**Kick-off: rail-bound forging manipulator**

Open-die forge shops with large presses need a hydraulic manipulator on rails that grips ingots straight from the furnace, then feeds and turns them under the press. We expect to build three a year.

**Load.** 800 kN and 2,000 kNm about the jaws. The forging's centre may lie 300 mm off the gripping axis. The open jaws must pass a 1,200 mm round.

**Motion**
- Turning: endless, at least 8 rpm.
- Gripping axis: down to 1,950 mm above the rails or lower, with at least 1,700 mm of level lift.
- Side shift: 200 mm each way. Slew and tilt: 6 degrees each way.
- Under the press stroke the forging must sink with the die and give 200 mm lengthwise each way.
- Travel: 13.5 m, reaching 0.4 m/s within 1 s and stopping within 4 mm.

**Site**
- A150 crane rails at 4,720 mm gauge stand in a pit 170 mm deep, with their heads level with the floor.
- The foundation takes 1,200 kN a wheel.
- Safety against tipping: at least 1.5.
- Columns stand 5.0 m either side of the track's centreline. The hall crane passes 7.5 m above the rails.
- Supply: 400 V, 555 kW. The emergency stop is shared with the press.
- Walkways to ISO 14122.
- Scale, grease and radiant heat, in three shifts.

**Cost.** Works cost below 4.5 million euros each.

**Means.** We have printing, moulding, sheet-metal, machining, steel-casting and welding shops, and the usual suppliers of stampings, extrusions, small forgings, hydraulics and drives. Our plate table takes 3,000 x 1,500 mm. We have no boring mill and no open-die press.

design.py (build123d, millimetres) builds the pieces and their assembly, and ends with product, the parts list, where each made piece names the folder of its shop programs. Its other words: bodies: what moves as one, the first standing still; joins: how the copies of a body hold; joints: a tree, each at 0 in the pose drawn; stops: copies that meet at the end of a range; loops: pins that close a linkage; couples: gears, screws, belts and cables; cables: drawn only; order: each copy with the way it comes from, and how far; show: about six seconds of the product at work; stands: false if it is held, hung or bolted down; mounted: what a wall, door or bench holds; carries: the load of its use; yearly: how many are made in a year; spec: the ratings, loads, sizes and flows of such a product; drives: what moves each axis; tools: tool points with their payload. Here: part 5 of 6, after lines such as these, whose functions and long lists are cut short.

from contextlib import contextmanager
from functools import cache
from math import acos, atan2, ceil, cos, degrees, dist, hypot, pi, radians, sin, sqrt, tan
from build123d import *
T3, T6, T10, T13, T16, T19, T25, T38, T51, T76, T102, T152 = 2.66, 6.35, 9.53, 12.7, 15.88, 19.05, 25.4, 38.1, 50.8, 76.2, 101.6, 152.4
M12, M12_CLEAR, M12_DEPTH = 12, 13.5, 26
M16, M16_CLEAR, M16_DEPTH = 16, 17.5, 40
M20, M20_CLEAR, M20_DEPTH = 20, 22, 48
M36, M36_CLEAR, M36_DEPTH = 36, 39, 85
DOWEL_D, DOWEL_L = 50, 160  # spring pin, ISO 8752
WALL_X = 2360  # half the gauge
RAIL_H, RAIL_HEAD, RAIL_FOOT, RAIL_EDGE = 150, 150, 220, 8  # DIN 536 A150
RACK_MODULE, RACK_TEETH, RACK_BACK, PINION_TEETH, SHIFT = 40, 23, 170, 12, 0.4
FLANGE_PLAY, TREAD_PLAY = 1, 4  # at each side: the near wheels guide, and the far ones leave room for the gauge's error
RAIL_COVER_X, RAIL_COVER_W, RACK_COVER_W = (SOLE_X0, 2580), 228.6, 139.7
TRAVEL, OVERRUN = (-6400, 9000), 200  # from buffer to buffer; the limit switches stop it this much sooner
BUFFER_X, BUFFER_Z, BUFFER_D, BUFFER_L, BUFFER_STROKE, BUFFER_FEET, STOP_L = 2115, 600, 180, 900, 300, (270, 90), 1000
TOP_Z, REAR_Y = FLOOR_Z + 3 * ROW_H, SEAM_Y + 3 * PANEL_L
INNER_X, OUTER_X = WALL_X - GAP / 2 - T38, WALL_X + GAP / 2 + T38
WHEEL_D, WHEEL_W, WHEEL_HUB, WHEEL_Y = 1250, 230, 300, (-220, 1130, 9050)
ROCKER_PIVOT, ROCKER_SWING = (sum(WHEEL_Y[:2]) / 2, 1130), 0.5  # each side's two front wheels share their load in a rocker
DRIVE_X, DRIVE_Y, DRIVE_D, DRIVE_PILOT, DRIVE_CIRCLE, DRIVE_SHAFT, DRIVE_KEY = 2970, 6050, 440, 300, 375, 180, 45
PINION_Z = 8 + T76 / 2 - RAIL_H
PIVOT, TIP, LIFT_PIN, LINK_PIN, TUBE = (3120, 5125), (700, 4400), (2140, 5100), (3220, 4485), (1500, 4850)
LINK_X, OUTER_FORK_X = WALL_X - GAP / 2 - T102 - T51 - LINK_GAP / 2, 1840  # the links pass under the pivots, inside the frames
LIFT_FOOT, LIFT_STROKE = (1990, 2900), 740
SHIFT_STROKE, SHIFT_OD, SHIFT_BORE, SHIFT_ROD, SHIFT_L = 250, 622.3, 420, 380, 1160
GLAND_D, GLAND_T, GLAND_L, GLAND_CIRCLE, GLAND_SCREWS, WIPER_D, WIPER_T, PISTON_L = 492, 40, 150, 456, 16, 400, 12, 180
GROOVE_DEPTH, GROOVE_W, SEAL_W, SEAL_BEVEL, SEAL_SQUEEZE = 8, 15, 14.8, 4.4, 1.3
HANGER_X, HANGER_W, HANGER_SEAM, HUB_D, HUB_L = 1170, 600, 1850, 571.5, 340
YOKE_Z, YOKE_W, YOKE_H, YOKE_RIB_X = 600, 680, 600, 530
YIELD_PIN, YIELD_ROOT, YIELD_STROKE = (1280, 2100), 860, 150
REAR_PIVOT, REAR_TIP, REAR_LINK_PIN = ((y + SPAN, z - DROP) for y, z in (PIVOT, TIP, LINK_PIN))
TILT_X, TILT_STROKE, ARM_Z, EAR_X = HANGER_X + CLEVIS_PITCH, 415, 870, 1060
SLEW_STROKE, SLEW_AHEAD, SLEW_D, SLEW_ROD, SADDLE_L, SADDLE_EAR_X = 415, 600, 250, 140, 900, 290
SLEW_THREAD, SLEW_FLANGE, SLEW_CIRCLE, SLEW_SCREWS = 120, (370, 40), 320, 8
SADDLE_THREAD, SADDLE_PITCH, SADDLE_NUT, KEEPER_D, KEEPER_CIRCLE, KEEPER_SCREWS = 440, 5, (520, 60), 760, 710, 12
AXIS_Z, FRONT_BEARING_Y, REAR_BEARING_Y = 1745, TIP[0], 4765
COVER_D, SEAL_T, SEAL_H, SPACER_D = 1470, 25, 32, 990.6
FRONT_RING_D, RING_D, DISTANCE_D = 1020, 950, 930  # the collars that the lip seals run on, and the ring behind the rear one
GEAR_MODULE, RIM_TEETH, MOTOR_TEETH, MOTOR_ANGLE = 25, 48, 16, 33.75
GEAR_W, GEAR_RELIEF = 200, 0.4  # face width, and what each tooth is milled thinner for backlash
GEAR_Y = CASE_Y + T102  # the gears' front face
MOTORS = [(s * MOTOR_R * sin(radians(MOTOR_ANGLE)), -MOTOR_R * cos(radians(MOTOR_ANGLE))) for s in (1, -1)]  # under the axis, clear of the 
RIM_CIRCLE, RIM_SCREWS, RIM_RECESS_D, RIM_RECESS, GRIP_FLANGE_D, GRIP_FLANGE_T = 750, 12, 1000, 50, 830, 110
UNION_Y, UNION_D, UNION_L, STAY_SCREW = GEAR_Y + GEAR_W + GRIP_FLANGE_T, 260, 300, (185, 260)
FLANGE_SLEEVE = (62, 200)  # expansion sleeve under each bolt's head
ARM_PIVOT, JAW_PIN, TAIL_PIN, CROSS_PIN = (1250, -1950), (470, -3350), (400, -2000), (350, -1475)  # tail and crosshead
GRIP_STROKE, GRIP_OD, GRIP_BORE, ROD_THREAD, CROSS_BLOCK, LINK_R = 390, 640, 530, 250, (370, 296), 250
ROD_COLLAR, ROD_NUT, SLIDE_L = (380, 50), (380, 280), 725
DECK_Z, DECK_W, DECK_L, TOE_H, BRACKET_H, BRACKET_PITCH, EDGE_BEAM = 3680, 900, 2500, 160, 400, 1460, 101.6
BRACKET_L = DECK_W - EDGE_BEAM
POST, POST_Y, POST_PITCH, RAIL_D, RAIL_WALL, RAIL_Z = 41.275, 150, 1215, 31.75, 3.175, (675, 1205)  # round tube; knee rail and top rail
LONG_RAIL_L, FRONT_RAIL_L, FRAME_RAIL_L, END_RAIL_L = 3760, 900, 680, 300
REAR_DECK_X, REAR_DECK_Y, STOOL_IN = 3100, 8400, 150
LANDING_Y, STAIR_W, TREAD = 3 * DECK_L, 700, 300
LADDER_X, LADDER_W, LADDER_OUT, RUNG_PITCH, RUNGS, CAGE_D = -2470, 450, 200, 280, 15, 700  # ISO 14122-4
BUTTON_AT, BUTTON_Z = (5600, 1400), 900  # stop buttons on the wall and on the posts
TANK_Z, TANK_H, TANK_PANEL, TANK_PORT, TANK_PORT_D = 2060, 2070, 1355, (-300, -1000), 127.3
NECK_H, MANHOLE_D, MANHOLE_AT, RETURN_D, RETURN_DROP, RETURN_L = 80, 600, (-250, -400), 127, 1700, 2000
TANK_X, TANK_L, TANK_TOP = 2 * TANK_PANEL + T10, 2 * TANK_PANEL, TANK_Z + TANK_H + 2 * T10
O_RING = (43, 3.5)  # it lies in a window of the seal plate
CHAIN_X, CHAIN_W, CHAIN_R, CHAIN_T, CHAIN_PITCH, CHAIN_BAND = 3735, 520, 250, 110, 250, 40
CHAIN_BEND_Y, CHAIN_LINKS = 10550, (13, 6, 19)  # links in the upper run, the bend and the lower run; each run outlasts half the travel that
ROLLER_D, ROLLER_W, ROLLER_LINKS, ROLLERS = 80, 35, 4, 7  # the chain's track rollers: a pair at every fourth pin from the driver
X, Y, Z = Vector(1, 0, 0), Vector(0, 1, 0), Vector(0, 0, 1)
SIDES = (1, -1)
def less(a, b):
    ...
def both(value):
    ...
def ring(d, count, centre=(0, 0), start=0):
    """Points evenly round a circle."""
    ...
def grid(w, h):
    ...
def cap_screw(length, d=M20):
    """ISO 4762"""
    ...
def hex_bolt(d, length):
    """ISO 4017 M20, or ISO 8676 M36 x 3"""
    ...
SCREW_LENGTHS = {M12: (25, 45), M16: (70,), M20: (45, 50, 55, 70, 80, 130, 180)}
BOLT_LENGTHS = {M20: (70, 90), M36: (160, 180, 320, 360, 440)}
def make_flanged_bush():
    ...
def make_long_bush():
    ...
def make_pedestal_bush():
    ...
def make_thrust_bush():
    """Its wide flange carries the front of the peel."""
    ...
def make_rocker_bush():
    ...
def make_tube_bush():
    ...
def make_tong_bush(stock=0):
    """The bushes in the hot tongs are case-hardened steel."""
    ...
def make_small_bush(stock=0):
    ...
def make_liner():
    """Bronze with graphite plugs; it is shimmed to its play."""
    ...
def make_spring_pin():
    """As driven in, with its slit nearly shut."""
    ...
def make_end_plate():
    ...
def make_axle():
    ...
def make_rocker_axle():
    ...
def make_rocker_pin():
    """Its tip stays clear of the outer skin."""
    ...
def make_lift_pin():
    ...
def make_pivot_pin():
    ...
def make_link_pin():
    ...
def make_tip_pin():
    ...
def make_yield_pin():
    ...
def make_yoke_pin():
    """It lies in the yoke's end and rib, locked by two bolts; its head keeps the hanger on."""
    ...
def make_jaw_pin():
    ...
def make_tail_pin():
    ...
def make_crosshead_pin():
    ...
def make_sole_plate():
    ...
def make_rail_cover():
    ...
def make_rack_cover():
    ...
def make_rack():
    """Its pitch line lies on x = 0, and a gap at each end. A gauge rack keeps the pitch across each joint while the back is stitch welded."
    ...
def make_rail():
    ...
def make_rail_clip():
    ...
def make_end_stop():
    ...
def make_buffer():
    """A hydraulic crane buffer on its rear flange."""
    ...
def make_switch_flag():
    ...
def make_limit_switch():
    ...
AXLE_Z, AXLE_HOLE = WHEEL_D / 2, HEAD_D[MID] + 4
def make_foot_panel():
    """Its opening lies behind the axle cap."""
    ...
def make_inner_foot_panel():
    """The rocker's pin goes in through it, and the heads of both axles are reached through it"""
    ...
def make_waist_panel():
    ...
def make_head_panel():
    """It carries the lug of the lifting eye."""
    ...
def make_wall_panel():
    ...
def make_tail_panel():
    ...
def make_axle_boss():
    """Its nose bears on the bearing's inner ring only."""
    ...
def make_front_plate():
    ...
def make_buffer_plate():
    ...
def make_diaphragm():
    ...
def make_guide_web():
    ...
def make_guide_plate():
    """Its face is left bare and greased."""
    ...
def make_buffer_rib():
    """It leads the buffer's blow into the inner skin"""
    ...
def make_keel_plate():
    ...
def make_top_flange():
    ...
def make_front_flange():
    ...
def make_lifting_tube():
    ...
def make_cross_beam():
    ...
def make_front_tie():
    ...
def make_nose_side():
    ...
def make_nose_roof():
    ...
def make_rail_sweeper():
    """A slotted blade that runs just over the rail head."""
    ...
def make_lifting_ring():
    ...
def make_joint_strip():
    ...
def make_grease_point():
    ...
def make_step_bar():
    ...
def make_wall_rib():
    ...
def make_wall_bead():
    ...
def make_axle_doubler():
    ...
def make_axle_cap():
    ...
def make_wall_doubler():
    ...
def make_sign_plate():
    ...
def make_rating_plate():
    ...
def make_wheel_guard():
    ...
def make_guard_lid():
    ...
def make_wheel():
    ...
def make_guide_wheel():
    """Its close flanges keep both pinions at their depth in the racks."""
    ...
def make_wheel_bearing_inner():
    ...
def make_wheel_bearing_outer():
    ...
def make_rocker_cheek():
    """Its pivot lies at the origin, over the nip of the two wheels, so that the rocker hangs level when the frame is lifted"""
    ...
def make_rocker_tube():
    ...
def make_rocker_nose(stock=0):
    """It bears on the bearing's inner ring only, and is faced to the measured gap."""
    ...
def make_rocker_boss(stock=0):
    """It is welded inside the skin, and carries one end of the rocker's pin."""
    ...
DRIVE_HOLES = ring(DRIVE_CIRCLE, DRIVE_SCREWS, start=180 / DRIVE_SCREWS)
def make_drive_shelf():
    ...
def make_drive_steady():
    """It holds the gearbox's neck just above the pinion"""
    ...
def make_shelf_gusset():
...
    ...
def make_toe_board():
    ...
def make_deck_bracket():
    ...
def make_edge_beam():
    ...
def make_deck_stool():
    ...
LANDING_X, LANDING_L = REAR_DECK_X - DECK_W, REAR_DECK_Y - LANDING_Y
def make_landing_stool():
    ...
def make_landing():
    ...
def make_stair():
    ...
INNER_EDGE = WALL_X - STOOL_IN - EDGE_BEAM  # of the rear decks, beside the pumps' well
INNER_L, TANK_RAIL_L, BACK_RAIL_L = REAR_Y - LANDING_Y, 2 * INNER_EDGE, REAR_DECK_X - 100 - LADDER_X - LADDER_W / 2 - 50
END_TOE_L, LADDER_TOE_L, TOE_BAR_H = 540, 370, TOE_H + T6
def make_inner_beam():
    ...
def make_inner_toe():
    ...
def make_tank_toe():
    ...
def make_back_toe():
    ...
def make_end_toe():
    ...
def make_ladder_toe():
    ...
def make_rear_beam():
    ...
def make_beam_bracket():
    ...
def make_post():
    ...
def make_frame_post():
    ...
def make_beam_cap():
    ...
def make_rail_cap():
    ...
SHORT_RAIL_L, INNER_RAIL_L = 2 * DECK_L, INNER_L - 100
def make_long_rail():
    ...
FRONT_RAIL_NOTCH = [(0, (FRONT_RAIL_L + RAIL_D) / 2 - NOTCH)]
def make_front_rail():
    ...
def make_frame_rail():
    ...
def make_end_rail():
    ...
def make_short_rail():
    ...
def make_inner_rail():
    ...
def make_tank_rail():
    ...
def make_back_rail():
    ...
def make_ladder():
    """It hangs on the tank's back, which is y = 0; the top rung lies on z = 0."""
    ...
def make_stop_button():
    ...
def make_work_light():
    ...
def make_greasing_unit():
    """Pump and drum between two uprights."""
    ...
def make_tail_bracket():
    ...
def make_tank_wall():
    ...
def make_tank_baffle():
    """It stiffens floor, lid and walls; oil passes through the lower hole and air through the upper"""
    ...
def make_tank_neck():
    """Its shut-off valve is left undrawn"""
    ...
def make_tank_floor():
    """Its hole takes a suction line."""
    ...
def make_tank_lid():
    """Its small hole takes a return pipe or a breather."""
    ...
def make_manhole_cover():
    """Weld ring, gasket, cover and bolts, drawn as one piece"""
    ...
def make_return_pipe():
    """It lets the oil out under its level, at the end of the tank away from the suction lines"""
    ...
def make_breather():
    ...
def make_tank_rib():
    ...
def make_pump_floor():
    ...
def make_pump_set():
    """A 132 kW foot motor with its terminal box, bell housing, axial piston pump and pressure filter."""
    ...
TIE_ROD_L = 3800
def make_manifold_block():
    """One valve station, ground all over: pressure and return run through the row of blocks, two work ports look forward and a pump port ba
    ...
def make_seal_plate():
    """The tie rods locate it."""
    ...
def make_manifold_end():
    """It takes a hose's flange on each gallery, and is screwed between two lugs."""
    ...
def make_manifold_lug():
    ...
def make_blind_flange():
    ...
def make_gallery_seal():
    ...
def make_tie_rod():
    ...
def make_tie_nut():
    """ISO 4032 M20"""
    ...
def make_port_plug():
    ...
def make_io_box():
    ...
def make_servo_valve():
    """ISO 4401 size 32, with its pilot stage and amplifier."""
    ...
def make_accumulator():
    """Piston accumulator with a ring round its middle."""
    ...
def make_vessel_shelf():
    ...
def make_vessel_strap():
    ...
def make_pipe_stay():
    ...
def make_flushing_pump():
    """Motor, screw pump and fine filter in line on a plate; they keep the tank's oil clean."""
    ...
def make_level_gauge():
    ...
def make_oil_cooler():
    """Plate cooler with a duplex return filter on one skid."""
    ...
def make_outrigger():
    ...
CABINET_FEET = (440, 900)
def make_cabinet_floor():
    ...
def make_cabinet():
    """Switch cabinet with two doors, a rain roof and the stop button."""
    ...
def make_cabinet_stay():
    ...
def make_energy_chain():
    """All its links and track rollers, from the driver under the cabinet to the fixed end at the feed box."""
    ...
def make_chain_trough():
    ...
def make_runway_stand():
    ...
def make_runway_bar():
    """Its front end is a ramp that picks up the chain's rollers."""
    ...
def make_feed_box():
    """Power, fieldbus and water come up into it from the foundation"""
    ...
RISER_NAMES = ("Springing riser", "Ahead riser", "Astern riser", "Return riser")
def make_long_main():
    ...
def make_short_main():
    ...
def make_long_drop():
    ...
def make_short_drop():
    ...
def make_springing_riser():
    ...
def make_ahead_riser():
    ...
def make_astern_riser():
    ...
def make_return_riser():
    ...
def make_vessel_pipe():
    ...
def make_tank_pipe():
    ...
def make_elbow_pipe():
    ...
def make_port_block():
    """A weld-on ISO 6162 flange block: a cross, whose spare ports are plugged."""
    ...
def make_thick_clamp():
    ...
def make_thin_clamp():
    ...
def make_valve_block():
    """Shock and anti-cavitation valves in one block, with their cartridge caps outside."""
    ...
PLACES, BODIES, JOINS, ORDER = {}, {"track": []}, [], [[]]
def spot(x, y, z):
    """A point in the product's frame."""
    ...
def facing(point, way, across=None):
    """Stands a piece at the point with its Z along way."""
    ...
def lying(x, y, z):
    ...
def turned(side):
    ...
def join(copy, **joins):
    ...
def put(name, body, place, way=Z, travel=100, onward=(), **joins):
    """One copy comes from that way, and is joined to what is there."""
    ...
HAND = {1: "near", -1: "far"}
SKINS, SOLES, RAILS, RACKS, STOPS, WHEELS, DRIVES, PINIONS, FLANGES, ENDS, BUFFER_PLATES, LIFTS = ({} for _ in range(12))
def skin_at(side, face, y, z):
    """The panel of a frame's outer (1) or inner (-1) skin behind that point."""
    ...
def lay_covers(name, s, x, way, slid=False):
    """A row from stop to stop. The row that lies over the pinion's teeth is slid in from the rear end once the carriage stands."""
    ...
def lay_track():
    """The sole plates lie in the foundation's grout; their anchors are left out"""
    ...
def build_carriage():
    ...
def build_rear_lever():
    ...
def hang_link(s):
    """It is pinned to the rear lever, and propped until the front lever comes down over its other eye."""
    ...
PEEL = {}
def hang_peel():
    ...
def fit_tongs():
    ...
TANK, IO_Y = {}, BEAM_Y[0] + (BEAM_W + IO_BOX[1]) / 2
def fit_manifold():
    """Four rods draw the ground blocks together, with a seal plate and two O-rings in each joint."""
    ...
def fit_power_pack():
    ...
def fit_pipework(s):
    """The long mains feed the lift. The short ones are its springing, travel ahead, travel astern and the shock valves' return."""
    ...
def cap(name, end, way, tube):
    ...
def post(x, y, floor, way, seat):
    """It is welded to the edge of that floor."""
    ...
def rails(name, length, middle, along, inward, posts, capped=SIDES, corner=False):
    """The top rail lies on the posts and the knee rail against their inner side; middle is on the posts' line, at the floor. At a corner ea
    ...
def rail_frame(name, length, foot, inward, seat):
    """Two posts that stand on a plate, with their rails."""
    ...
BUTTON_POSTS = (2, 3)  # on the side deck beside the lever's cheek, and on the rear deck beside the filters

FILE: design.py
def fit_walkways(s):
    """The plates are welded to the wall along their inner edge, and to each other."""
    body, out, under = "carriage", X * s, DECK_Z - T6
    edge, front = OUTER_X + DECK_W, -T6 - POST / 2
    brackets = [put("Deck bracket", body, Pos(s * OUTER_X, y, under) * turned(s), out, weld=skin_at(s, 1, y, 3500)) for y in (POST_Y + k * BRACKET_PITCH for k in range(6))]
    length = 1.5 * DECK_L - 50
    beams = [put("Edge beam", body, lying(s * (OUTER_X + BRACKET_L + EDGE_BEAM / 2), 100 + (k + 0.5) * length, under - EDGE_BEAM / 2), out, weld=brackets[3 * k:3 * k + 3]) for k in (0, 1)]
    for beam, y, way in zip(beams, (100, 100 + 2 * length), (-Y, Y)):
        cap("Beam cap", (s * (OUTER_X + BRACKET_L + EDGE_BEAM / 2), y, under - EDGE_BEAM / 2), way, beam)
    decks = []
    for k, y in enumerate((k + 0.5) * DECK_L for k in range(3)):
        decks.append(put("Deck plate", body, Pos(s * OUTER_X, y, DECK_Z) * turned(s), out, 1000, weld=[*brackets[2 * k:2 * k + 2], beams[k > 1], skin_at(s, 1, y, DECK_Z), *decks[-1:]]))
    toe = put("Toe board", body, Pos(s * (OUTER_X + DECK_W / 2), -T6 / 2, under + (TOE_H + T6) / 2), -Y, weld=decks[0])
    x = edge + POST / 2
    posts = [post(s * x, y, DECK_Z, out, [decks[int(y // DECK_L)], beams[y > 100 + length]]) for y in (POST_Y + k * POST_PITCH for k in range(7))]
    runs = [rails("Long rail", LONG_RAIL_L, (s * x, front - RAIL_D / 2 + (k + 0.5) * LONG_RAIL_L, DECK_Z), Y, -out, held, [end]) for k, held, end in ((0, posts[:3], -1), (1, posts[3:], 1))]
    first = post(s * (OUTER_X + T10 + POST / 2), front, DECK_Z, -Y, [toe, SKINS[s, "strip"]])
    runs.append(rails("Front rail", FRONT_RAIL_L, (s * (x - FRONT_RAIL_NOTCH[0][1]), front, DECK_Z), out, Y, first, [-1], corner=True))
    for long_rail, onward, across in zip(*runs):
        join(long_rail, weld=[onward, across])
    put("Stop button", body, facing((s * edge, POST_Y + BUTTON_POSTS[0] * POST_PITCH, DECK_Z + BUTTON_Z), -out), -out, weld=posts[BUTTON_POSTS[0]])
    rail_frame("Frame rail", FRAME_RAIL_L, (s * WALL_X, 40, TOP_Z), -Y, FLANGES[s][2])
    rail_frame("End rail", END_RAIL_L, (s * (WALL_X - (FRAME_RAIL_L - POST) / 2), 240, TOP_Z), out, FLANGES[s][2])
    put("Work light", body, Pos(s * (OUTER_X + BRACKET_L), 340, under - EDGE_BEAM) * turned(s), -Z, weld=beams[0])
    if s > 0:
        put("Greasing unit", body, Pos(OUTER_X + 400, 330, DECK_Z), weld=decks[0])
    return put("Stair", body, Pos(s * (edge - RAIL_D - 3 - STAIR_W / 2), LANDING_Y, DECK_Z), weld=decks[2])


REAR_POST_Y = [REAR_DECK_Y + 70 + k * POST_PITCH for k in range(5)]
INNER_POST_Y = [LANDING_Y + 70 + k * 1000 for k in range(4)]


def fit_rear_deck(s, stair):
    """Three steps and a landing lead up to it. The hoses pass under the landing, and the pumps' well is railed."""
    body, out, floor, beam_z = "carriage", X * s, TANK_TOP + T6, TANK_TOP - EDGE_BEAM / 2
    first = put("Landing stool", body, Pos(s * WALL_X, REAR_DECK_Y - T13 / 2, 0) * turned(s), weld=FLANGES[s][1])
    stools = [put("Deck stool", body, Pos(s * WALL_X, REAR_DECK_Y + 100 + 1000 * k, 0) * turned(s), weld=FLANGES[s][1]) for k in range(3)]
    x = s * (REAR_DECK_X - EDGE_BEAM / 2)
    beam = put("Rear beam", body, lying(x, REAR_DECK_Y + DECK_L, beam_z), out, weld=[first, *stools, *TANK[s]])
    cap("Beam cap", (x, REAR_DECK_Y + 2 * DECK_L, beam_z), Y, beam)
    x, middle = s * (INNER_EDGE + EDGE_BEAM / 2), LANDING_Y + INNER_L / 2
    inner = put("Inner beam", body, lying(x, middle, beam_z), -out, weld=[first, *stools, TANK["walls"][s, 1, -1]])
    cap("Beam cap", (x, LANDING_Y, beam_z), -Y, inner)
    decks = [put("Landing", body, Pos(s * LANDING_X, LANDING_Y + LANDING_L / 2, floor) * turned(s), weld=[stair, first, inner])]
    for k, seats in enumerate(([*stools, inner], [TANK["lid", s, 1]])):
        decks.append(put("Deck plate", body, Pos(s * LANDING_X, REAR_DECK_Y + (k + 0.5) * DECK_L, floor) * turned(s), weld=[*seats, beam, decks[-1]]))
    posts = [post(s * (REAR_DECK_X + POST / 2), y, floor, out, [decks[1 + int((y - REAR_DECK_Y) // DECK_L)], beam]) for y in REAR_POST_Y]
    inner_posts = [post(s * (INNER_EDGE - POST / 2), y, floor, -out, inner) for y in INNER_POST_Y]
    put("Inner toe", body, lying(s * (INNER_EDGE + T6 / 2), middle, TANK_TOP + TOE_BAR_H / 2), weld=[inner, *inner_posts])
    rails("Short rail", SHORT_RAIL_L, (s * (REAR_DECK_X + POST / 2), REAR_DECK_Y + SHORT_RAIL_L / 2, floor), Y, -out, posts)
    rails("Inner rail", INNER_RAIL_L, (s * (INNER_EDGE - POST / 2), middle - 30, floor), Y, out, inner_posts)
    put("Stop button", body, facing((s * REAR_DECK_X, REAR_POST_Y[BUTTON_POSTS[1]], TANK_TOP + BUTTON_Z), -out), -out, weld=posts[BUTTON_POSTS[1]])
    edge = OUTER_X + DECK_W - T6
    rail_frame("Frame rail", FRAME_RAIL_L, (s * (edge - POST), LANDING_Y + 50 + FRAME_RAIL_L / 2, floor), -out, decks[0])
    put("End toe", body, facing((s * (edge - 20 - END_TOE_L / 2), REAR_DECK_Y - T13, floor + TOE_BAR_H / 2), X), weld=decks[0])
    rail_frame("End rail", END_RAIL_L, (s * (edge + REAR_DECK_X) / 2, REAR_DECK_Y - 50, floor), -Y, decks[0])
    return decks[2]


TANK_BACK = REAR_Y + TANK_L + 2 * T10


def rail_tank(far_deck):
    """Rails and toe boards on both edges of the tank's top; the ladder's gate opens in the rear one."""
    opening, spots = LADDER_X + LADDER_W / 2 + 50, [k * TANK_PANEL - POST / 2 for k in (-1, 0, 1)]  # each of these stands beside a seam, with a baffle behind it
    for name, length, start, y, way, ends in (("Tank", TANK_RAIL_L, -INNER_EDGE, REAR_Y, -1, both(INNER_EDGE - 120)), ("Back", BACK_RAIL_L, opening, TANK_BACK, 1, (opening + POST, 2 * TANK_PANEL - POST / 2))):
        posts = [post(x, y + way * POST / 2, TANK_TOP + T6, Y * way, TANK["walls"][1 if x >= 0 else -1, int(abs(x) > TANK_PANEL), way]) for x in (*spots, *ends)]
        put(f"{name} toe", "carriage", facing((start + length / 2, y - way * T6 / 2, TANK_TOP + TOE_BAR_H / 2), X), weld=[*posts, *[TANK["lid", s, 0] for s in SIDES]])
        rails(f"{name} rail", length, (start + length / 2, y + way * POST / 2, TANK_TOP + T6), X, Y * -way, posts)
    put("Ladder", "carriage", Pos(LADDER_X, TANK_BACK, TANK_TOP), Y, 300, weld=TANK["walls"][-1, 1, 1])
    put("Ladder toe", "carriage", facing((20 + LADDER_TOE_L / 2 - REAR_DECK_X, REAR_DECK_Y + 2 * DECK_L - T13, TANK_TOP + T6 + TOE_BAR_H / 2), X), weld=far_deck)
    rail_frame("End rail", END_RAIL_L, ((LADDER_X - LADDER_W / 2 - REAR_DECK_X) / 2 + 20, REAR_DECK_Y + 2 * DECK_L - 50, TANK_TOP + T6), -Y, far_deck)


lay_track()
build_carriage()
for side in SIDES:
    lay_covers("Rail cover", side, RAIL_COVER_X[1], side, slid=True)
build_rear_lever()
for side in SIDES:
    hang_link(side)
hang_peel()
fit_tongs()
fit_power_pack()
fit_manifold()
for side in SIDES:
    fit_pipework(side)
    rear_deck = fit_rear_deck(side, fit_walkways(side))
rail_tank(rear_deck)


def copies(name, piece):
    return [place * piece for place in PLACES[name]]


if __name__ == "__main__":
    assembly = Compound(children=[
        *copies("Sole plate", make_sole_plate()),  # Sole plate
        *copies("Rack", make_rack()),  # Rack
        *copies("Rail", make_rail()),  # Rail
        *copies("Rail clip", make_rail_clip()),  # Rail clip
        *copies("Rail cover", make_rail_cover()),  # Rail cover
        *copies("Rack cover", make_rack_cover()),  # Rack cover
        *copies("Chain trough", make_chain_trough()),  # Chain trough
        *copies("Runway stand", make_runway_stand()),  # Runway stand
        *copies("Runway bar", make_runway_bar()),  # Runway bar
        *copies("Feed box", make_feed_box()),  # Feed box
        *copies("End stop", make_end_stop()),  # End stop
        *copies("Buffer", make_buffer()),  # Buffer
        *copies("Screw M20x70", cap_screw(70)),  # Screw M20x70
        *copies("Switch flag", make_switch_flag()),  # Switch flag
        *copies("Foot panel", make_foot_panel()),  # Foot panel
        *copies("Inner foot panel", make_inner_foot_panel()),  # Inner foot panel
        *copies("Waist panel", make_waist_panel()),  # Waist panel
        *copies("Head panel", make_head_panel()),  # Head panel
        *copies("Wall panel", make_wall_panel()),  # Wall panel
        *copies("Tail panel", make_tail_panel()),  # Tail panel
        *copies("Axle boss", make_axle_boss()),  # Axle boss
        *copies("Keel plate", make_keel_plate()),  # Keel plate
        *copies("Guide web", make_guide_web()),  # Guide web
        *copies("Diaphragm", make_diaphragm()),  # Diaphragm
        *copies("Top flange", make_top_flange()),  # Top flange
        *copies("Front plate", make_front_plate()),  # Front plate
        *copies("Front flange", make_front_flange()),  # Front flange
        *copies("Lifting tube", make_lifting_tube()),  # Lifting tube
        *copies("Buffer plate", make_buffer_plate()),  # Buffer plate
        *copies("Buffer rib", make_buffer_rib()),  # Buffer rib
        *copies("Guide plate", make_guide_plate()),  # Guide plate
        *copies("Front pedestal", make_front_pedestal()),  # Front pedestal
        *copies("Pedestal web", make_pedestal_web()),  # Pedestal web
        *copies("Rear pedestal", make_rear_pedestal()),  # Rear pedestal
        *copies("Nose roof", make_nose_roof()),  # Nose roof
        *copies("Nose side", make_nose_side()),  # Nose side
        *copies("Inner nose side", make_nose_side()),  # Inner nose side
        *copies("Step bar", make_step_bar()),  # Step bar
        *copies("Lifting ring", make_lifting_ring()),  # Lifting ring
        *copies("Rail sweeper", make_rail_sweeper()),  # Rail sweeper
        *copies("Axle doubler", make_axle_doubler()),  # Axle doubler
        *copies("Wall doubler", make_wall_doubler()),  # Wall doubler
        *copies("Sign plate", make_sign_plate()),  # Sign plate
        *copies("Rating plate", make_rating_plate()),  # Rating plate
        *copies("Wall rib", make_wall_rib()),  # Wall rib
        *copies("Wall bead", make_wall_bead()),  # Wall bead
        *copies("Stop button", make_stop_button()),  # Stop button
        *copies("Joint strip", make_joint_strip()),  # Joint strip
        *copies("Grease point", make_grease_point()),  # Grease point
        *copies("Wheel guard", make_wheel_guard()),  # Wheel guard
        *copies("Guard lid", make_guard_lid()),  # Guard lid
        *copies("Drive shelf", make_drive_shelf()),  # Drive shelf
        *copies("Shelf gusset", make_shelf_gusset()),  # Shelf gusset
        *copies("Pedestal bush", make_pedestal_bush()),  # Pedestal bush
        *copies("Rocker boss", make_rocker_boss()),  # Rocker boss
        *copies("Rocker tube", make_rocker_tube()),  # Rocker tube
        *copies("Rocker cheek", make_rocker_cheek()),  # Rocker cheek
        *copies("Rocker nose", make_rocker_nose()),  # Rocker nose
        *copies("Rocker bush", make_rocker_bush()),  # Rocker bush
        *copies("Rocker axle", make_rocker_axle()),  # Rocker axle
        *copies("Rocker pin", make_rocker_pin()),  # Rocker pin
        *copies("Guide wheel", make_guide_wheel()),  # Guide wheel
        *copies("Wheel", make_wheel()),  # Wheel
        *copies("Wheel bearing inner", make_wheel_bearing_inner()),  # Wheel bearing inner
        *copies("Wheel bearing outer", make_wheel_bearing_outer()),  # Wheel bearing outer
        *copies("Axle", make_axle()),  # Axle
        *copies("Bolt M20x70", hex_bolt(M20, 70)),  # Bolt M20x70
        *copies("Axle cap", make_axle_cap()),  # Axle cap
        *copies("Screw M20x45", cap_screw(45)),  # Screw M20x45
        *copies("Travel drive", make_travel_drive()),  # Travel drive
        *copies("Travel output", make_travel_output()),  # Travel output
        *copies("Screw M20x80", cap_screw(80)),  # Screw M20x80
        *copies("Drive steady", make_drive_steady()),  # Drive steady
        *copies("Drive skirt", make_drive_skirt()),  # Drive skirt
        *copies("Travel pinion", make_travel_pinion()),  # Travel pinion
        *copies("Brake valve", make_brake_valve()),  # Brake valve
        *copies("Screw M20x55", cap_screw(55)),  # Screw M20x55
        *copies("Limit switch", make_limit_switch()),  # Limit switch
        *copies("Front tie", make_front_tie()),  # Front tie
        *copies("Cross beam", make_cross_beam()),  # Cross beam
        *copies("Pump floor", make_pump_floor()),  # Pump floor
        *copies("Lift barrel", make_lift_barrel()),  # Lift barrel
        *copies("Lift rod", make_lift_rod()),  # Lift rod
        *copies("Rear tube", make_rear_tube()),  # Rear tube
        *copies("Rear arm", make_rear_arm()),  # Rear arm
        *copies("Arm sleeve", make_arm_sleeve()),  # Arm sleeve
        *copies("Rear link arm", make_rear_link_arm()),  # Rear link arm
        *copies("Tube bush", make_tube_bush()),  # Tube bush
        *copies("Long bush", make_long_bush()),  # Long bush
        *copies("Rear shaft", make_rear_shaft()),  # Rear shaft
        *copies("End plate", make_end_plate()),  # End plate
        *copies("Hollow shaft", make_hollow_shaft()),  # Hollow shaft
        *copies("Front collar", make_front_collar()),  # Front collar
        *copies("Bearing cover", make_bearing_cover()),  # Bearing cover
        *copies("Front seal", make_front_seal()),  # Front seal
        *copies("Bearing housing", make_bearing_housing()),  # Bearing housing
        *copies("King pin", make_king_pin()),  # King pin
        *copies("King plate", make_king_plate()),  # King plate
        *copies("Peel bearing inner", make_peel_bearing_inner()),  # Peel bearing inner
        *copies("Peel bearing outer", make_peel_bearing_outer()),  # Peel bearing outer
        *copies("Bolt M36x160", hex_bolt(M36, 160)),  # Bolt M36x160
        *copies("Spring pin", make_spring_pin()),  # Spring pin
        *copies("Spacer tube", make_spacer_tube()),  # Spacer tube
        *copies("Spacer ring", make_spacer_ring()),  # Spacer ring
        *copies("Spacer flange", make_spacer_flange()),  # Spacer flange
        *copies("Saddle lug", make_saddle_lug()),  # Saddle lug
        *copies("Rear housing", make_rear_housing()),  # Rear housing
        *copies("Rear bearing inner", make_rear_bearing_inner()),  # Rear bearing inner
        *copies("Rear bearing outer", make_rear_bearing_outer()),  # Rear bearing outer
        *copies("Bolt M36x180", hex_bolt(M36, 180)),  # Bolt M36x180
        *copies("Bearing collar", make_bearing_collar()),  # Bearing collar
        *copies("Distance ring", make_distance_ring()),  # Distance ring
        *copies("Case plate", make_case_plate()),  # Case plate
        *copies("Case ring", make_case_ring()),  # Case ring
        *copies("Case frame", make_case_frame()),  # Case frame
        *copies("Lip seal", make_lip_seal()),  # Lip seal
        *copies("Gear rim", make_gear_rim()),  # Gear rim
        *copies("Motor plate", make_motor_plate()),  # Motor plate
        *copies("Case seal", make_case_seal()),  # Case seal
        *copies("Port plug", make_port_plug()),  # Port plug
        *copies("Rotation motor", make_rotation_motor()),  # Rotation motor
        *copies("Rotation rotor", make_rotation_rotor()),  # Rotation rotor
        *copies("Rotation pinion", make_rotation_pinion()),  # Rotation pinion
        *copies("Bolt M36x440", hex_bolt(M36, 440)),  # Bolt M36x440
        *copies("Bolt M36x360", hex_bolt(M36, 360)),  # Bolt M36x360
        *copies("Grip barrel", make_grip_barrel()),  # Grip barrel
        *copies("Grip rod", make_grip_rod()),  # Grip rod
        *copies("Bolt M36x320", hex_bolt(M36, 320)),  # Bolt M36x320
        *copies("Union rotor", make_union_rotor()),  # Union rotor
        *copies("Union housing", make_union_housing()),  # Union housing
        *copies("Union stay", make_union_stay()),  # Union stay
        *copies("Grease distributor", make_grease_distributor()),  # Grease distributor
        *copies("Housing pipe", make_housing_pipe()),  # Housing pipe
        *copies("Screw M20x50", cap_screw(50)),  # Screw M20x50
        *copies("Head neck", make_head_neck()),  # Head neck
        *copies("Head wall", make_head_wall()),  # Head wall
        *copies("Head cheek", make_head_cheek()),  # Head cheek
        *copies("Cheek boss", make_cheek_boss()),  # Cheek boss
        *copies("Guide bar", make_guide_bar()),  # Guide bar
        *copies("Head post", make_head_post()),  # Head post
        *copies("Flange bolt", make_flange_bolt()),  # Flange bolt
        *copies("Yoke plate", make_yoke_plate()),  # Yoke plate
        *copies("Yoke web", make_yoke_web()),  # Yoke web
        *copies("Yoke rib", make_yoke_rib()),  # Yoke rib
        *copies("Yoke end", make_yoke_end()),  # Yoke end
        *copies("Thrust bush", make_thrust_bush()),  # Thrust bush
        *copies("Flanged bush", make_flanged_bush()),  # Flanged bush
        *copies("Upper hanger", make_upper_hanger()),  # Upper hanger

        *copies("Lower hanger", make_lower_hanger()),  # Lower hanger
        *copies("Splice plate", make_splice_plate()),  # Splice plate
        *copies("Yield lug", make_yield_lug()),  # Yield lug
        *copies("Hanger hub", make_hanger_hub()),  # Hanger hub
        *copies("Yoke pin", make_yoke_pin()),  # Yoke pin
        *copies("Saddle ball", make_saddle_ball()),  # Saddle ball
        *copies("Saddle race", make_saddle_race()),  # Saddle race
        *copies("Race keeper", make_race_keeper()),  # Race keeper
        *copies("Saddle", make_saddle()),  # Saddle
        *copies("Saddle ear", make_saddle_ear()),  # Saddle ear
        *copies("Saddle nut", make_saddle_nut()),  # Saddle nut
        *copies("Slew barrel", make_slew_barrel()),  # Slew barrel
        *copies("Slew rod", make_slew_rod()),  # Slew rod
        *copies("Cross arm", make_cross_arm()),  # Cross arm
        *copies("Ear hub", make_ear_hub()),  # Ear hub
        *copies("Arm ear", make_arm_ear()),  # Arm ear
        *copies("Slew nut", make_slew_nut()),  # Slew nut
        *copies("Tilt barrel", make_tilt_barrel()),  # Tilt barrel
        *copies("Tilt rod", make_tilt_rod()),  # Tilt rod
        *copies("Guide shoe", make_guide_shoe()),  # Guide shoe
        *copies("Bolt M20x90", hex_bolt(M20, 90)),  # Bolt M20x90
        *copies("Liner", make_liner()),  # Liner
        *copies("Screw M12x25", cap_screw(25, M12)),  # Screw M12x25
        *copies("Torque tube", make_torque_tube()),  # Torque tube
        *copies("Middle fork", make_middle_fork()),  # Middle fork
        *copies("Shift barrel", make_shift_barrel()),  # Shift barrel
        *copies("Port boss", make_port_boss()),  # Port boss
        *copies("Shift sensor", make_shift_sensor()),  # Shift sensor
        *copies("Link arm", make_link_arm()),  # Link arm
        *copies("Link boss", make_link_boss()),  # Link boss
        *copies("Outer fork", make_outer_fork()),  # Outer fork
        *copies("Inner cheek", make_inner_cheek()),  # Inner cheek
        *copies("Lever roof", make_lever_roof()),  # Lever roof
        *copies("Lever brow", make_lever_brow()),  # Lever brow
        *copies("Outer cheek", make_outer_cheek()),  # Outer cheek
        *copies("Shift piston", make_shift_piston()),  # Shift piston
        *copies("Piston seal", make_piston_seal()),  # Piston seal
        *copies("Shift gland", make_shift_gland()),  # Shift gland
        *copies("Rod seal", make_rod_seal()),  # Rod seal
        *copies("Wiper", make_wiper()),  # Wiper
        *copies("Screw M16x70", cap_screw(70, M16)),  # Screw M16x70
        *copies("Shaft collar", make_shaft_collar()),  # Shaft collar
        *copies("Hanger shaft", make_hanger_shaft()),  # Hanger shaft
        *copies("Pivot pin", make_pivot_pin()),  # Pivot pin
        *copies("Lift pin", make_lift_pin()),  # Lift pin
        *copies("Link half", make_link_half()),  # Link half
        *copies("Link sleeve", make_link_sleeve()),  # Link sleeve
        *copies("Link ball", make_link_ball()),  # Link ball
        *copies("Link race", make_link_race()),  # Link race
        *copies("Link pin", make_link_pin()),  # Link pin
        *copies("Yield barrel", make_yield_barrel()),  # Yield barrel
        *copies("Yield rod", make_yield_rod()),  # Yield rod
        *copies("Yield accumulator", make_yield_accumulator()),  # Yield accumulator
        *copies("Eye ball", make_eye_ball()),  # Eye ball
        *copies("Eye race", make_eye_race()),  # Eye race
        *copies("Yield pin", make_yield_pin()),  # Yield pin
        *copies("Tip pin", make_tip_pin()),  # Tip pin
        *copies("Crosshead block", make_crosshead_block()),  # Crosshead block
        *copies("Crosshead plate", make_crosshead_plate()),  # Crosshead plate
        *copies("Crosshead slide", make_crosshead_slide()),  # Crosshead slide
        *copies("Tong bush", make_tong_bush()),  # Tong bush
        *copies("Link spacer", make_link_spacer()),  # Link spacer
        *copies("Tong link", make_tong_link()),  # Tong link
        *copies("Crosshead pin", make_crosshead_pin()),  # Crosshead pin
        *copies("Rod nut", make_rod_nut()),  # Rod nut
        *copies("Tong arm", make_tong_arm()),  # Tong arm
        *copies("Jaw", make_jaw()),  # Jaw
        *copies("Jaw washer", make_jaw_washer()),  # Jaw washer
        *copies("Small bush", make_small_bush()),  # Small bush
        *copies("Jaw pin", make_jaw_pin()),  # Jaw pin
        *copies("Arm pin", make_arm_pin()),  # Arm pin
        *copies("Tail pin", make_tail_pin()),  # Tail pin
        *copies("Tail bracket", make_tail_bracket()),  # Tail bracket
        *copies("Tank floor", make_tank_floor()),  # Tank floor
        *copies("Tank wall", make_tank_wall()),  # Tank wall
        *copies("Tank baffle", make_tank_baffle()),  # Tank baffle
        *copies("Tank lid", make_tank_lid()),  # Tank lid
        *copies("Manhole cover", make_manhole_cover()),  # Manhole cover
        *copies("Return pipe", make_return_pipe()),  # Return pipe
        *copies("Tank rib", make_tank_rib()),  # Tank rib
        *copies("Beam bracket", make_beam_bracket()),  # Beam bracket
        *copies("Tank neck", make_tank_neck()),  # Tank neck
        *copies("Breather", make_breather()),  # Breather
        *copies("Oil cooler", make_oil_cooler()),  # Oil cooler
        *copies("Outrigger", make_outrigger()),  # Outrigger
        *copies("Cabinet floor", make_cabinet_floor()),  # Cabinet floor
        *copies("Cabinet stay", make_cabinet_stay()),  # Cabinet stay
        *copies("Cabinet", make_cabinet()),  # Cabinet
        *copies("Energy chain", make_energy_chain()),  # Energy chain
        *copies("Pump set", make_pump_set()),  # Pump set
        *copies("Vessel shelf", make_vessel_shelf()),  # Vessel shelf
        *copies("Accumulator", make_accumulator()),  # Accumulator
        *copies("Vessel strap", make_vessel_strap()),  # Vessel strap
        *copies("Pipe stay", make_pipe_stay()),  # Pipe stay
        *copies("Vessel pipe", make_vessel_pipe()),  # Vessel pipe
        *copies("Flushing pump", make_flushing_pump()),  # Flushing pump
        *copies("Tank pipe", make_tank_pipe()),  # Tank pipe
        *copies("Level gauge", make_level_gauge()),  # Level gauge
        *copies("Manifold lug", make_manifold_lug()),  # Manifold lug
        *copies("Manifold end", make_manifold_end()),  # Manifold end
        *copies("Seal plate", make_seal_plate()),  # Seal plate
        *copies("Gallery seal", make_gallery_seal()),  # Gallery seal
        *copies("Manifold block", make_manifold_block()),  # Manifold block
        *copies("Tie rod", make_tie_rod()),  # Tie rod
        *copies("Tie nut", make_tie_nut()),  # Tie nut
        *copies("Blind flange", make_blind_flange()),  # Blind flange
        *copies("Screw M12x45", cap_screw(45, M12)),  # Screw M12x45
        *copies("Servo valve", make_servo_valve()),  # Servo valve
        *copies("Screw M20x130", cap_screw(130)),  # Screw M20x130
        *copies("Screw M20x180", cap_screw(180)),  # Screw M20x180
        *copies("IO box", make_io_box()),  # IO box
        *copies("Port block", make_port_block()),  # Port block
        *copies("Long main", make_long_main()),  # Long main
        *copies("Thick clamp", make_thick_clamp()),  # Thick clamp
        *copies("Short main", make_short_main()),  # Short main
        *copies("Elbow pipe", make_elbow_pipe()),  # Elbow pipe
        *copies("Long drop", make_long_drop()),  # Long drop
        *copies("Thin clamp", make_thin_clamp()),  # Thin clamp
        *copies("Short drop", make_short_drop()),  # Short drop
        *copies("Springing riser", make_springing_riser()),  # Springing riser
        *copies("Ahead riser", make_ahead_riser()),  # Ahead riser
        *copies("Astern riser", make_astern_riser()),  # Astern riser
        *copies("Return riser", make_return_riser()),  # Return riser
        *copies("Valve block", make_valve_block()),  # Valve block
        *copies("Deck bracket", make_deck_bracket()),  # Deck bracket
        *copies("Edge beam", make_edge_beam()),  # Edge beam
        *copies("Beam cap", make_beam_cap()),  # Beam cap
        *copies("Deck plate", make_deck_plate()),  # Deck plate
        *copies("Toe board", make_toe_board()),  # Toe board
        *copies("Post", make_post()),  # Post
        *copies("Long rail", make_long_rail()),  # Long rail
        *copies("Front rail", make_front_rail()),  # Front rail
        *copies("Frame post", make_frame_post()),  # Frame post
        *copies("Frame rail", make_frame_rail()),  # Frame rail
        *copies("End rail", make_end_rail()),  # End rail
        *copies("Rail cap", make_rail_cap()),  # Rail cap
        *copies("Work light", make_work_light()),  # Work light
        *copies("Greasing unit", make_greasing_unit()),  # Greasing unit
        *copies("Stair", make_stair()),  # Stair
        *copies("Landing stool", make_landing_stool()),  # Landing stool
        *copies("Deck stool", make_deck_stool()),  # Deck stool
        *copies("Rear beam", make_rear_beam()),  # Rear beam
        *copies("Inner beam", make_inner_beam()),  # Inner beam
        *copies("Landing", make_landing()),  # Landing
        *copies("Inner toe", make_inner_toe()),  # Inner toe
        *copies("Short rail", make_short_rail()),  # Short rail
        *copies("Inner rail", make_inner_rail()),  # Inner rail
        *copies("End toe", make_end_toe()),  # End toe
        *copies("Ladder toe", make_ladder_toe()),  # Ladder toe
        *copies("Tank toe", make_tank_toe()),  # Tank toe
        *copies("Tank rail", make_tank_rail()),  # Tank rail
        *copies("Back toe", make_back_toe()),  # Back toe
        *copies("Back rail", make_back_rail()),  # Back rail
        *copies("Ladder", make_ladder()),  # Ladder
    ])

# ---------------------------------------------------------------- The product
S355, S235, CRMO, CAST, BRONZE, WEAR = "structural steel S355", "mild steel S235", "alloy steel 42CrMo4", "cast steel", "phosphor bronze", "wear steel 450 HB"
CASE_STEEL = "case-hardening steel 16MnCr5"
GREEN, YELLOW, GREY, DARK, OXIDE, COPPERY, SLATE, PALE = ("#66765c paint", "#d9a02c paint", "#85878a paint", "#34332f paint", "#5c4b40 paint", "#a4592f paint", "#46565c paint", "#b4b8ac paint")
MADE = [
    (S235, DARK, ["Sole plate", "Switch flag", "Chain trough", "Drive skirt"]),
    (S235, "#8c8474 paint", ["Rail cover", "Rack cover"]),
    (WEAR, DARK, ["Rack"]),
    (WEAR, "blackened steel", ["Travel pinion"]),
    (WEAR, "steel", ["Guide plate", "Jaw washer"]),
    (S355, YELLOW, ["End stop"]),
    (S355, GREEN, ["Foot panel", "Waist panel", "Head panel", "Wall panel", "Tail panel", "Axle boss", "Buffer plate", "Buffer rib", "Diaphragm", "Guide web", "Keel plate", "Top flange", "Front flange", "Lifting tube",
                   "Cross beam", "Front tie", "Axle doubler", "Axle cap", "Drive shelf", "Drive steady", "Shelf gusset", "Front pedestal", "Pedestal web", "Rear pedestal", "Tail bracket", "Outrigger", "Manifold lug"]),
    (S355, GREEN, ["Torque tube", "Inner cheek", "Outer cheek", "Lever roof", "Lever brow", "Link arm", "Link boss", "Middle fork", "Outer fork", "Shift barrel", "Rear tube", "Rear arm", "Arm sleeve", "Rear link arm", "Link half", "Link sleeve", "Splice plate",
                   "Hanger hub", "Upper hanger", "Lower hanger", "Yield lug", "Yoke plate", "Yoke web", "Yoke rib", "Yoke end", "Arm ear", "Ear hub", "Saddle ear", "Guide shoe", "Shaft collar"]),
    (S355, DARK, ["Bearing cover", "Spacer flange", "Spacer tube", "Spacer ring", "Saddle lug", "Race keeper", "Case plate", "Case ring", "Case frame", "Motor plate", "Manifold block", "Manifold end"]),
    (S355, OXIDE, ["Head wall", "Head cheek", "Cheek boss", "Head post", "Crosshead block", "Crosshead plate", "Crosshead slide", "Tong link", "Link spacer", "End plate", "King plate"]),
    (S355, "steel", ["King pin", "Saddle", "Bearing collar", "Distance ring", "Front collar", "Guide bar"]),
    (S235, GREEN, ["Inner nose side", "Front plate", "Joint strip", "Wall doubler", "Wall rib", "Wall bead", "Wheel guard", "Guard lid", "Deck plate", "Toe board", "Deck bracket", "Edge beam", "Beam cap", "Rear beam",
                   "Inner beam", "Beam bracket", "Deck stool", "Landing stool", "Landing", "Stair", "Inner toe", "Tank toe", "Back toe", "End toe", "Ladder toe", "Pump floor", "Vessel shelf", "Cabinet floor", "Cabinet stay", "Union stay", "Vessel strap", "Pipe stay"]),
    (S235, YELLOW, ["Nose side", "Rail sweeper", "Post", "Frame post", "Long rail", "Short rail", "Inner rail", "Tank rail", "Back rail", "Front rail", "Frame rail", "End rail", "Rail cap"]),
    (S235, GREY, ["Nose roof", "Step bar", "Housing pipe", "Tank pipe"]),
    (S235, PALE, ["Sign plate", "Rating plate", "Vessel pipe"]),
    (S235, SLATE, ["Tank wall", "Tank baffle", "Tank floor", "Tank lid", "Tank rib"]),
    (S235, "steel", ["Return pipe"]),
    (S235, "#4d5248 paint", ["Long main", "Short main", "Short drop", *RISER_NAMES]),
    (S235, COPPERY, ["Elbow pipe", "Long drop"]),
    ("steel DC01", "steel", ["Seal plate"]),
    (CRMO, "steel", ["Axle", "Lift pin", "Pivot pin", "Link pin", "Tip pin", "Yield pin", "Yoke pin", "Jaw pin", "Tail pin", "Crosshead pin", "Arm pin", "Rear shaft", "Gear rim", "Rotation pinion", "Cross arm"]),
    (CRMO, DARK, ["Hollow shaft"]),
    (CRMO, "chrome", ["Shift piston"]),
    ("hardened shaft steel", "steel", ["Hanger shaft"]),
    (CASE_STEEL, "steel", ["Tong bush", "Small bush"]),
    (BRONZE, BRONZE, ["Flanged bush", "Long bush", "Pedestal bush", "Thrust bush", "Tube bush", "Shift gland"]),
    (CAST, DARK, ["Bearing housing", "Rear housing"]),
    (CAST, OXIDE, ["Head neck", "Tong arm"]),
    (CAST, "#66686b paint", ["Jaw"]),
    (S355, GREEN, ["Inner foot panel", "Rocker boss", "Rocker tube", "Rocker cheek", "Rocker nose"]),
    (CRMO, "steel", ["Rocker axle", "Rocker pin"]),
    (BRONZE, BRONZE, ["Rocker bush"]),
    (S235, DARK, ["Runway stand", "Runway bar"]),
]


def bought(name, kg, finish="steel", material="steel", threads=()):
    return {"bought": name, "grams": round(kg * 1000), "finish": finish, "material": material, **({"threads": list(threads)} if threads else {})}


def thread(d, pitch, start, end, male=False):
    return {"male": male, "d": d, "pitch": pitch, "from": list(start), "to": list(end)}


def tapped(points, z, way):
    return [thread(M20, 2.5, (u, v, z), (u, v, z + way * (M20_DEPTH - 4))) for u, v in points]


def unit(name, fixed, moving, finish=GREEN, moving_finish="chrome", threads=((), ())):
    return {fixed[0]: bought(name, fixed[1], finish, threads=threads[0]), moving[0]: bought(name, moving[1], moving_finish, threads=threads[1])}


BOUGHT = {
    **{f"Screw M{d}x{length}": {"bought": f"ISO4762 M{d}x{length}", "finish": "blackened steel"} for d, lengths in SCREW_LENGTHS.items() for length in lengths},
    **{f"Bolt M36x{length}": bought(f"hexagon bolt ISO 8676 M36x3x{length} 10.9", 0.45 + 0.008 * length, "blackened steel", threads=[thread(M36, 3, (0, 0, 0), (0, 0, -length), True)]) for length in BOLT_LENGTHS[M36]},
    **{f"Bolt M20x{length}": {"bought": f"ISO4017 M20x{length}", "finish": "blackened steel"} for length in BOLT_LENGTHS[M20]},
    "Flange bolt": bought(f"hexagon bolt ISO 8676 M36x3x{FLANGE_BOLT_L + FLANGE_SLEEVE[1]} 10.9 with expansion sleeve", 6.5, "blackened steel", threads=[thread(M36, 3, (0, 0, 0), (0, 0, -FLANGE_BOLT_L), True)]),
    "Liner": bought("self-lubricating wear plate VDI 3357, 250 x 125 x 20", 4.8, "bronze", "bronze"),
    "Blind flange": bought("blind flange ISO 6162-2 DN 32 with its seal, 42 MPa", 1.5, "blackened steel"),
    "Tie rod": {"bought": f"ROD M20x{TIE_ROD_L}", "finish": "blackened steel"},
    "Tie nut": {"bought": "ISO4032 M20", "finish": "blackened steel"},
    "Gallery seal": {"bought": f"ORING {O_RING[0]}x{O_RING[1]}", "finish": "black rubber"},
    "Port plug": bought("screw plug M36x3 with captive seal, 40 MPa", 0.35, threads=[thread(M36, 3, (0, 0, 0), (0, 0, -M36), True)]),
    "Spring pin": bought(f"spring pin ISO 8752 {DOWEL_D}x{DOWEL_L}", 1.5, "blackened steel", "spring steel"),
    "Tank neck": bought("weld-on tank flange DN 100 with shut-off valve and drain port", 9, DARK),
    "Rail": bought("crane rail DIN 536 A150, welded to length", 4350),
    "Rail clip": bought("weld-on crane rail clip, 250 kN sideways", 4, "blackened steel"),
    "Buffer": bought(f"hydraulic crane buffer, {BUFFER_STROKE} stroke, 100 kJ, 400 kN, with rear flange", 120, DARK),
    "Limit switch": bought("inductive safety switch 24 V, 40 mm range, on a weld plate", 2, DARK),
    "Stop button": bought("two-channel emergency stop button 24 V in a steel box, on a weld plate", 1, YELLOW),
    "Ladder": bought("fixed ladder ISO 14122-4 with cage, weld-on brackets and a self-closing gate with interlock switch", 130, YELLOW),
    "Manhole cover": bought(f"tank cleaning cover {MANHOLE_D} with weld ring and gasket", 55, SLATE),
    "Wheel": bought("crane wheel DIN 15074, 1250, 42CrMo4, hardened tread", 1500),
    "Guide wheel": bought(f"crane wheel DIN 15074, 1250, 42CrMo4, groove {RAIL_HEAD + 2 * FLANGE_PLAY}, hardened tread and flanges", 1500),
    **unit("spherical roller bearing 23056, sealed", ("Wheel bearing outer", 21), ("Wheel bearing inner", 31), "steel", "steel"),
    **unit("spherical roller bearing 249/950", ("Peel bearing outer", 400), ("Peel bearing inner", 615), "steel", "steel"),
    **unit("spherical roller bearing 249/850", ("Rear bearing outer", 290), ("Rear bearing inner", 450), "steel", "steel"),
    **unit("spherical plain bearing GE 280, steel on steel, sealed", ("Link race", 32), ("Link ball", 33), "steel", "steel"),
    **unit("spherical plain bearing GE 200 with spacer rings", ("Eye race", 15), ("Eye ball", 15), "steel", "steel"),
    **unit("wide-ball spherical plain bearing 460 x 650, 15 degrees of tilt", ("Saddle race", 90), ("Saddle ball", 230), "steel", "steel"),
    "Saddle nut": bought(f"slotted lock nut HM 3088, M{SADDLE_THREAD}x{SADDLE_PITCH}, with locking screws", 27, "blackened steel", threads=[thread(SADDLE_THREAD, SADDLE_PITCH, (0, 0, 0), (0, 0, SADDLE_NUT[1]))]),
    **{name: bought(f"radial lip seal {d} x {d + 2 * SEAL_H} x {SEAL_T}", 4, "black rubber", "rubber NBR") for name, d in (("Lip seal", RING_D), ("Front seal", FRONT_RING_D), ("Case seal", GRIP_FLANGE_D))},
    "Piston seal": bought(f"piston seal {SHIFT_BORE} x {GROOVE_D} x {GROOVE_W}, 40 MPa", 0.3, "black rubber", "rubber NBR"),
    "Port boss": bought("weld-on port boss ISO 9974 M33x2, 40 MPa", 1, GREEN),
    "Shift sensor": bought("laser distance sensor 24 V in a guard, on a weld plate", 2, DARK),
    "Rod seal": bought(f"rod seal {SHIFT_ROD} x {ROD_GROOVE_D} x {GROOVE_W}, 40 MPa", 0.2, "black rubber", "rubber NBR"),
    "Wiper": bought(f"wiper {SHIFT_ROD} x {WIPER_D} x {WIPER_T}", 0.2, "black rubber", "rubber NBR"),
    **unit("hydraulic piston motor 250 ccm with brake, encoder and planetary gearbox 45:1", ("Travel drive", 720), ("Travel output", 330), "#5d7a45 paint", "steel", (tapped(DRIVE_HOLES, 0, 1), ())),
    **unit("hydraulic radial piston motor 15000 ccm, 25 MPa, with spring-applied brake 70 kNm, its 24 V release valve and cross-port relief valves", ("Rotation motor", 520), ("Rotation rotor", 230), DARK, "steel"),
    **unit("hydraulic cylinder 450/280 x 740, 25 MPa, with spherical eyes, stroke transducer, load-holding valve and a pilot-operated, spring-closed 24 V seat valve on its accumulator port", ("Lift barrel", 1950), ("Lift rod", 1330)),
    **unit("hydraulic cylinder 250/140 x 830, 25 MPa, with foot eye bored to a crown of 1 m radius, bushed rod eye, stroke transducer and load-holding valve", ("Tilt barrel", 630), ("Tilt rod", 380)),
    **unit("hydraulic cylinder 220/140 x 300, 25 MPa, with stroke transducer and relief valve", ("Yield barrel", 280), ("Yield rod", 380)),
    **unit("hydraulic through-rod cylinder 200/140 x 830, 25 MPa, with flange and stroke transducer", ("Slew barrel", 210), ("Slew rod", 295),
           threads=((), [thread(SLEW_THREAD, 4, (0, 0, s * SLEW_END), (0, 0, s * (SLEW_SHOULDER + T102 - 20)), True) for s in SIDES])),
    "Slew nut": bought("slotted lock nut M120x4 with locking screws", 13, "blackened steel", threads=[thread(SLEW_THREAD, 4, (0, 0, 0), (0, 0, SLEW_THREAD))]),
    **unit("hydraulic tandem cylinder 530/280 x 390, 25 MPa, with rear flange, long rod and load-holding valve", ("Grip barrel", 2800), ("Grip rod", 3750), DARK, "chrome",
           (tapped(ring(UNION_D + 70, 4, start=45), GRIP_FLANGE_T, -1), [thread(ROD_THREAD, 6, (0, 0, ROD_END), (0, 0, ROD_END + ROD_NUT[1] + 40), True)])),
    "Rod nut": bought(f"multi-jackbolt tensioner nut M{ROD_THREAD}x6", 145, "blackened steel", threads=[thread(ROD_THREAD, 6, (0, 0, 0), (0, 0, ROD_NUT[1]))]),
    **unit("two-way rotary union, 25 MPa, with absolute encoder", ("Union housing", 70), ("Union rotor", 60), DARK, "steel", (tapped([(-STAY_SCREW[0], 0)], STAY_SCREW[1], -1), ())),
    "Brake valve": bought("counterbalance and brake release valve block, 24 V", 110, PALE),
    "Servo valve": bought("servo-proportional valve ISO 4401 size 32, 24 V 2 A", 80, SLATE),
    "Valve block": bought("shock and anti-cavitation valve block, 25 MPa, on a weld plate", 140, DARK),
    "IO box": bought("remote I/O box 24 V 40 A with fieldbus, on weld-on brackets", 45, PALE),
    "Pump set": bought("pump set: motor 400 V 132 kW with power-controlled axial piston pump 250 ccm, relief valve, check valve and pressure filter", 1350, SLATE),
    "Accumulator": bought("piston accumulator 150 l, 35 MPa, with safety and shut-off block", 1100, "#54402f paint", threads=tapped(grid(240, 240), 0, 1)),
    "Oil cooler": bought("water-cooled plate oil cooler 200 kW with duplex return filter", 900, PALE),
    "Breather": bought("tank breather filter with level and temperature switch 24 V, on a weld neck", 11, DARK),
    "Greasing unit": bought("central greasing pump 24 V with drum, on a steel stand", 120, "#8a9a82 paint"),
    "Work light": bought("floodlight 24 V 60 W on a steel bracket", 6, "white paint"),
    "Cabinet": bought("switch cabinet 400 V with main switch, fuses, motor breakers, starters, fused 24 V supply, safety relay, earth bar and stop button", 750, PALE, threads=tapped(grid(*CABINET_FEET), 0, 1)),
    "Energy chain": bought(f"steel energy chain {CHAIN_W} wide, R{CHAIN_R}, {sum(CHAIN_LINKS)} links, with {2 * ROLLERS} track rollers KR {ROLLER_D} and weld-on driver", 642, DARK),
    "Feed box": bought("floor junction box 400 V with water couplings, on weld-on brackets", 90, GREY),
    "Yield accumulator": bought("bladder accumulator 10 l, 33 MPa, on a weld-on saddle", 45, DARK),
    "Grease distributor": bought("progressive grease distributor on a weld-on saddle", 45, GREY),
    "Flushing pump": bought("off-line filter unit: motor 400 V 15 kW with screw pump and fine filter, on a weld-on plate", 330, "#35567a paint"),
    "Level gauge": bought("oil level sight glass on a weld plate", 4, PALE),
    "Lifting ring": bought("weld-on lifting ring 2 t", 1.5, DARK),
    "Grease point": bought("button-head grease nipple on a weld boss", 1.8, DARK),
    "Port block": bought("weld-on flange block ISO 6162", 16, DARK),
    "Thick clamp": bought("pipe clamp DIN 3015 for 82.5, on a weld plate", 3, GREY),
    "Thin clamp": bought("pipe clamp DIN 3015 for 63.5, on a weld plate", 2, GREY),
}


def joint(name, kind, on, moves, at, axis, span=None, **more):
    return {"name": name, "type": kind, "on": on, "moves": moves, "at": spot(*at), "axis": list(axis), **({"range": list(span)} if span else {}), **more}


def loop(first, second, at, axis=X, **more):
    return {"between": [first, second], "at": spot(*at), "axis": list(axis), **more}


LIFT_ANGLE, GRIP_ANGLE = 46, 26
LIFT_WAY, YIELD_WAY = (Vector(0, *less(b, a)).normalized() for a, b in ((LIFT_FOOT, LIFT_PIN), (YIELD_PIN, REAR_TIP)))
JOINTS = [  # hinges without a range turn all round (wheels, pinions, rotation) or are led by the loops
    joint("travel", "slide", "track", "carriage", (0, DRIVE_Y, 0), Y, TRAVEL, lifts_off=True),
    joint("lift", "hinge", "carriage", "front lever", (0, *PIVOT), -X, (0, LIFT_ANGLE)),
    joint("rear lever", "hinge", "carriage", "rear lever", (0, *REAR_PIVOT), -X),
    joint("side shift", "slide", "front lever", "hanger shaft", (0, *TIP), X, both(SHIFT_STROKE)),
    *[joint(f"{hand} hanger", "hinge", "hanger shaft", f"{hand} hanger", (side * HANGER_X, *TIP), X) for side, hand in HAND.items()],
    joint("yoke pivot", "hinge", "near hanger", "yoke", (HANGER_X, TIP[0], YOKE_Z), -X),
    joint("king pin", "hinge", "yoke", "peel", (0, TIP[0], YOKE_Z), Z),
    joint("rotation", "hinge", "peel", "spindle", (0, FRONT_BEARING_Y, AXIS_Z), Y),
    joint("grip", "slide", "spindle", "crosshead", (0, CROSS_PIN[1], AXIS_Z), -Y, (0, GRIP_STROKE)),
    joint("near tilt eye", "hinge", "rear lever", "near tilt rod", (TILT_X, *REAR_TIP), X),
    joint("tilt", "slide", "near tilt rod", "cross arm", (TILT_X, REAR_TIP[0], ARM_Z), -Z, both(TILT_STROKE)),
    joint("far tilt rod", "slide", "cross arm", "far tilt rod", (-TILT_X, REAR_TIP[0], ARM_Z), Z, both(TILT_STROKE)),
    joint("slew", "slide", "cross arm", "saddle", (0, REAR_TIP[0], ARM_Z), X, both(SLEW_STROKE)),
]
# The tilt cylinders hang on plain pins and are pinned to the cross arm, on which they rock only as far as it bows, so the arm can neither yaw nor roll.
LOOPS = [loop("far hanger", "yoke", (-HANGER_X, TIP[0], YOKE_Z)), loop("far tilt rod", "rear lever", (-TILT_X, *REAR_TIP)), loop("saddle", "peel", (0, REAR_TIP[0], ARM_Z), type="ball")]
COUPLES = []
for side, hand in HAND.items():
    x = side * WALL_X
    yield_name = "axial yield" if side > 0 else "far yield rod"
    JOINTS += [
        joint(f"{hand} rocker", "hinge", "carriage", f"{hand} rocker", (x, *ROCKER_PIVOT), X, both(ROCKER_SWING), holds_by="load"),  # it swings only as the rail rises and falls
        *[joint(f"{hand} wheel {k}", "hinge", f"{hand} rocker" if k < 3 else "carriage", f"{hand} wheel {k}", (x, y, AXLE_Z), -X) for k, y in enumerate(WHEEL_Y, 1)],
        joint(f"{hand} pinion", "hinge", "carriage", f"{hand} pinion", (side * DRIVE_X, DRIVE_Y, PINION_Z), Z * -side),
        joint(f"{hand} lift foot", "hinge", "carriage", f"{hand} lift barrel", (x, *LIFT_FOOT), X),
        joint(f"{hand} lift rod", "slide", f"{hand} lift barrel", f"{hand} lift rod", (x, *LIFT_FOOT), LIFT_WAY, (0, LIFT_STROKE)),
        joint(f"{hand} link", "hinge", "front lever", f"{hand} link", (side * LINK_X, *LINK_PIN), X),
        joint(f"{hand} yield eye", "ball", f"{hand} hanger", f"{hand} yield barrel", (side * HANGER_X, *YIELD_PIN), YIELD_WAY, both(7)),
        joint(yield_name, "slide", f"{hand} yield barrel", f"{hand} yield rod", (side * HANGER_X, *YIELD_PIN), YIELD_WAY, both(YIELD_STROKE)),
        joint(f"{hand} tong link", "hinge", "crosshead", f"{hand} tong link", (side * CROSS_PIN[0], CROSS_PIN[1], AXIS_Z), Z),
        joint(f"{hand} arm", "hinge", "spindle", f"{hand} arm", (side * ARM_PIVOT[0], ARM_PIVOT[1], AXIS_Z), Z * side),
        joint(f"{hand} jaw", "hinge", f"{hand} arm", f"{hand} jaw", (side * JAW_PIN[0], JAW_PIN[1], AXIS_Z), Z * -side, (0, GRIP_ANGLE), after={"grip": GRIP_STROKE}, holds_by="load"),
    ]
    LOOPS += [
        loop(f"{hand} lift rod", "front lever", (x, *LIFT_PIN)),
        loop(f"{hand} link", "rear lever", (side * LINK_X, *REAR_LINK_PIN)),
        loop(f"{hand} yield rod", "rear lever", (side * HANGER_X, *REAR_TIP), type="ball"),
        loop(f"{hand} tong link", f"{hand} arm", (side * TAIL_PIN[0], TAIL_PIN[1], AXIS_Z), Z),
    ]
    COUPLES += [{"follows": f"{hand} wheel {k}", "drive": "travel", "between": [WHEELS[side, k], RAILS[side]], "friction": True} for k in (1, 2, 3)]
    # The pinion runs along several sections of its rack; the one it stands on is named
    COUPLES.append({"follows": f"{hand} pinion", "drive": "travel", "ratio": degrees(2 / (RACK_MODULE * PINION_TEETH)), "between": [PINIONS[side], RACKS[side, 5]]})

for k, (x, up) in enumerate(MOTORS, 1):
    JOINTS.append(joint(f"rotation pinion {k}", "hinge", "peel", f"rotation pinion {k}", (x, GEAR_Y + GEAR_W / 2, AXIS_Z + up), Y))
    COUPLES.append({"follows": f"rotation pinion {k}", "drive": "rotation", "ratio": -RIM_TEETH / MOTOR_TEETH, "between": [PEEL["pinion", k], PEEL["rim"]]})
END_STOPS = [
    {"joint": "travel", "at": TRAVEL[0], "between": [BUFFER_PLATES[1], STOPS[1, -1]]},
    {"joint": "travel", "at": TRAVEL[1], "between": [ENDS[1], STOPS[1, 1]]},
    *[{"joint": "side shift", "at": s * SHIFT_STROKE, "between": [PEEL["piston", s], PEEL["gland", s]]} for s in SIDES],
    *[{"joint": name, "at": at, "between": pair} for name, span, pair in (("tilt", both(TILT_STROKE), PEEL["tilt", 1]), ("slew", both(SLEW_STROKE), PEEL["slew"]),
                                                                            ("axial yield", both(YIELD_STROKE), PEEL["yield", 1]), ("grip", (0, GRIP_STROKE), PEEL["grip"])) for at in span],
]

PRESSURE = 25  # N/mm2
PAYLOAD, LOAD_MOMENT, JAW_FORCE = 800e3, 2000e6, 1500e3  # N, N mm about the jaw pins, and the N that each jaw needs for them
LIFT_ARM = 0.79  # metres from the pivot to the lift cylinder's line, at its shortest


def thrust(bore, rod=0):
    return round(PRESSURE * pi / 4 * (bore**2 - rod**2), -3)
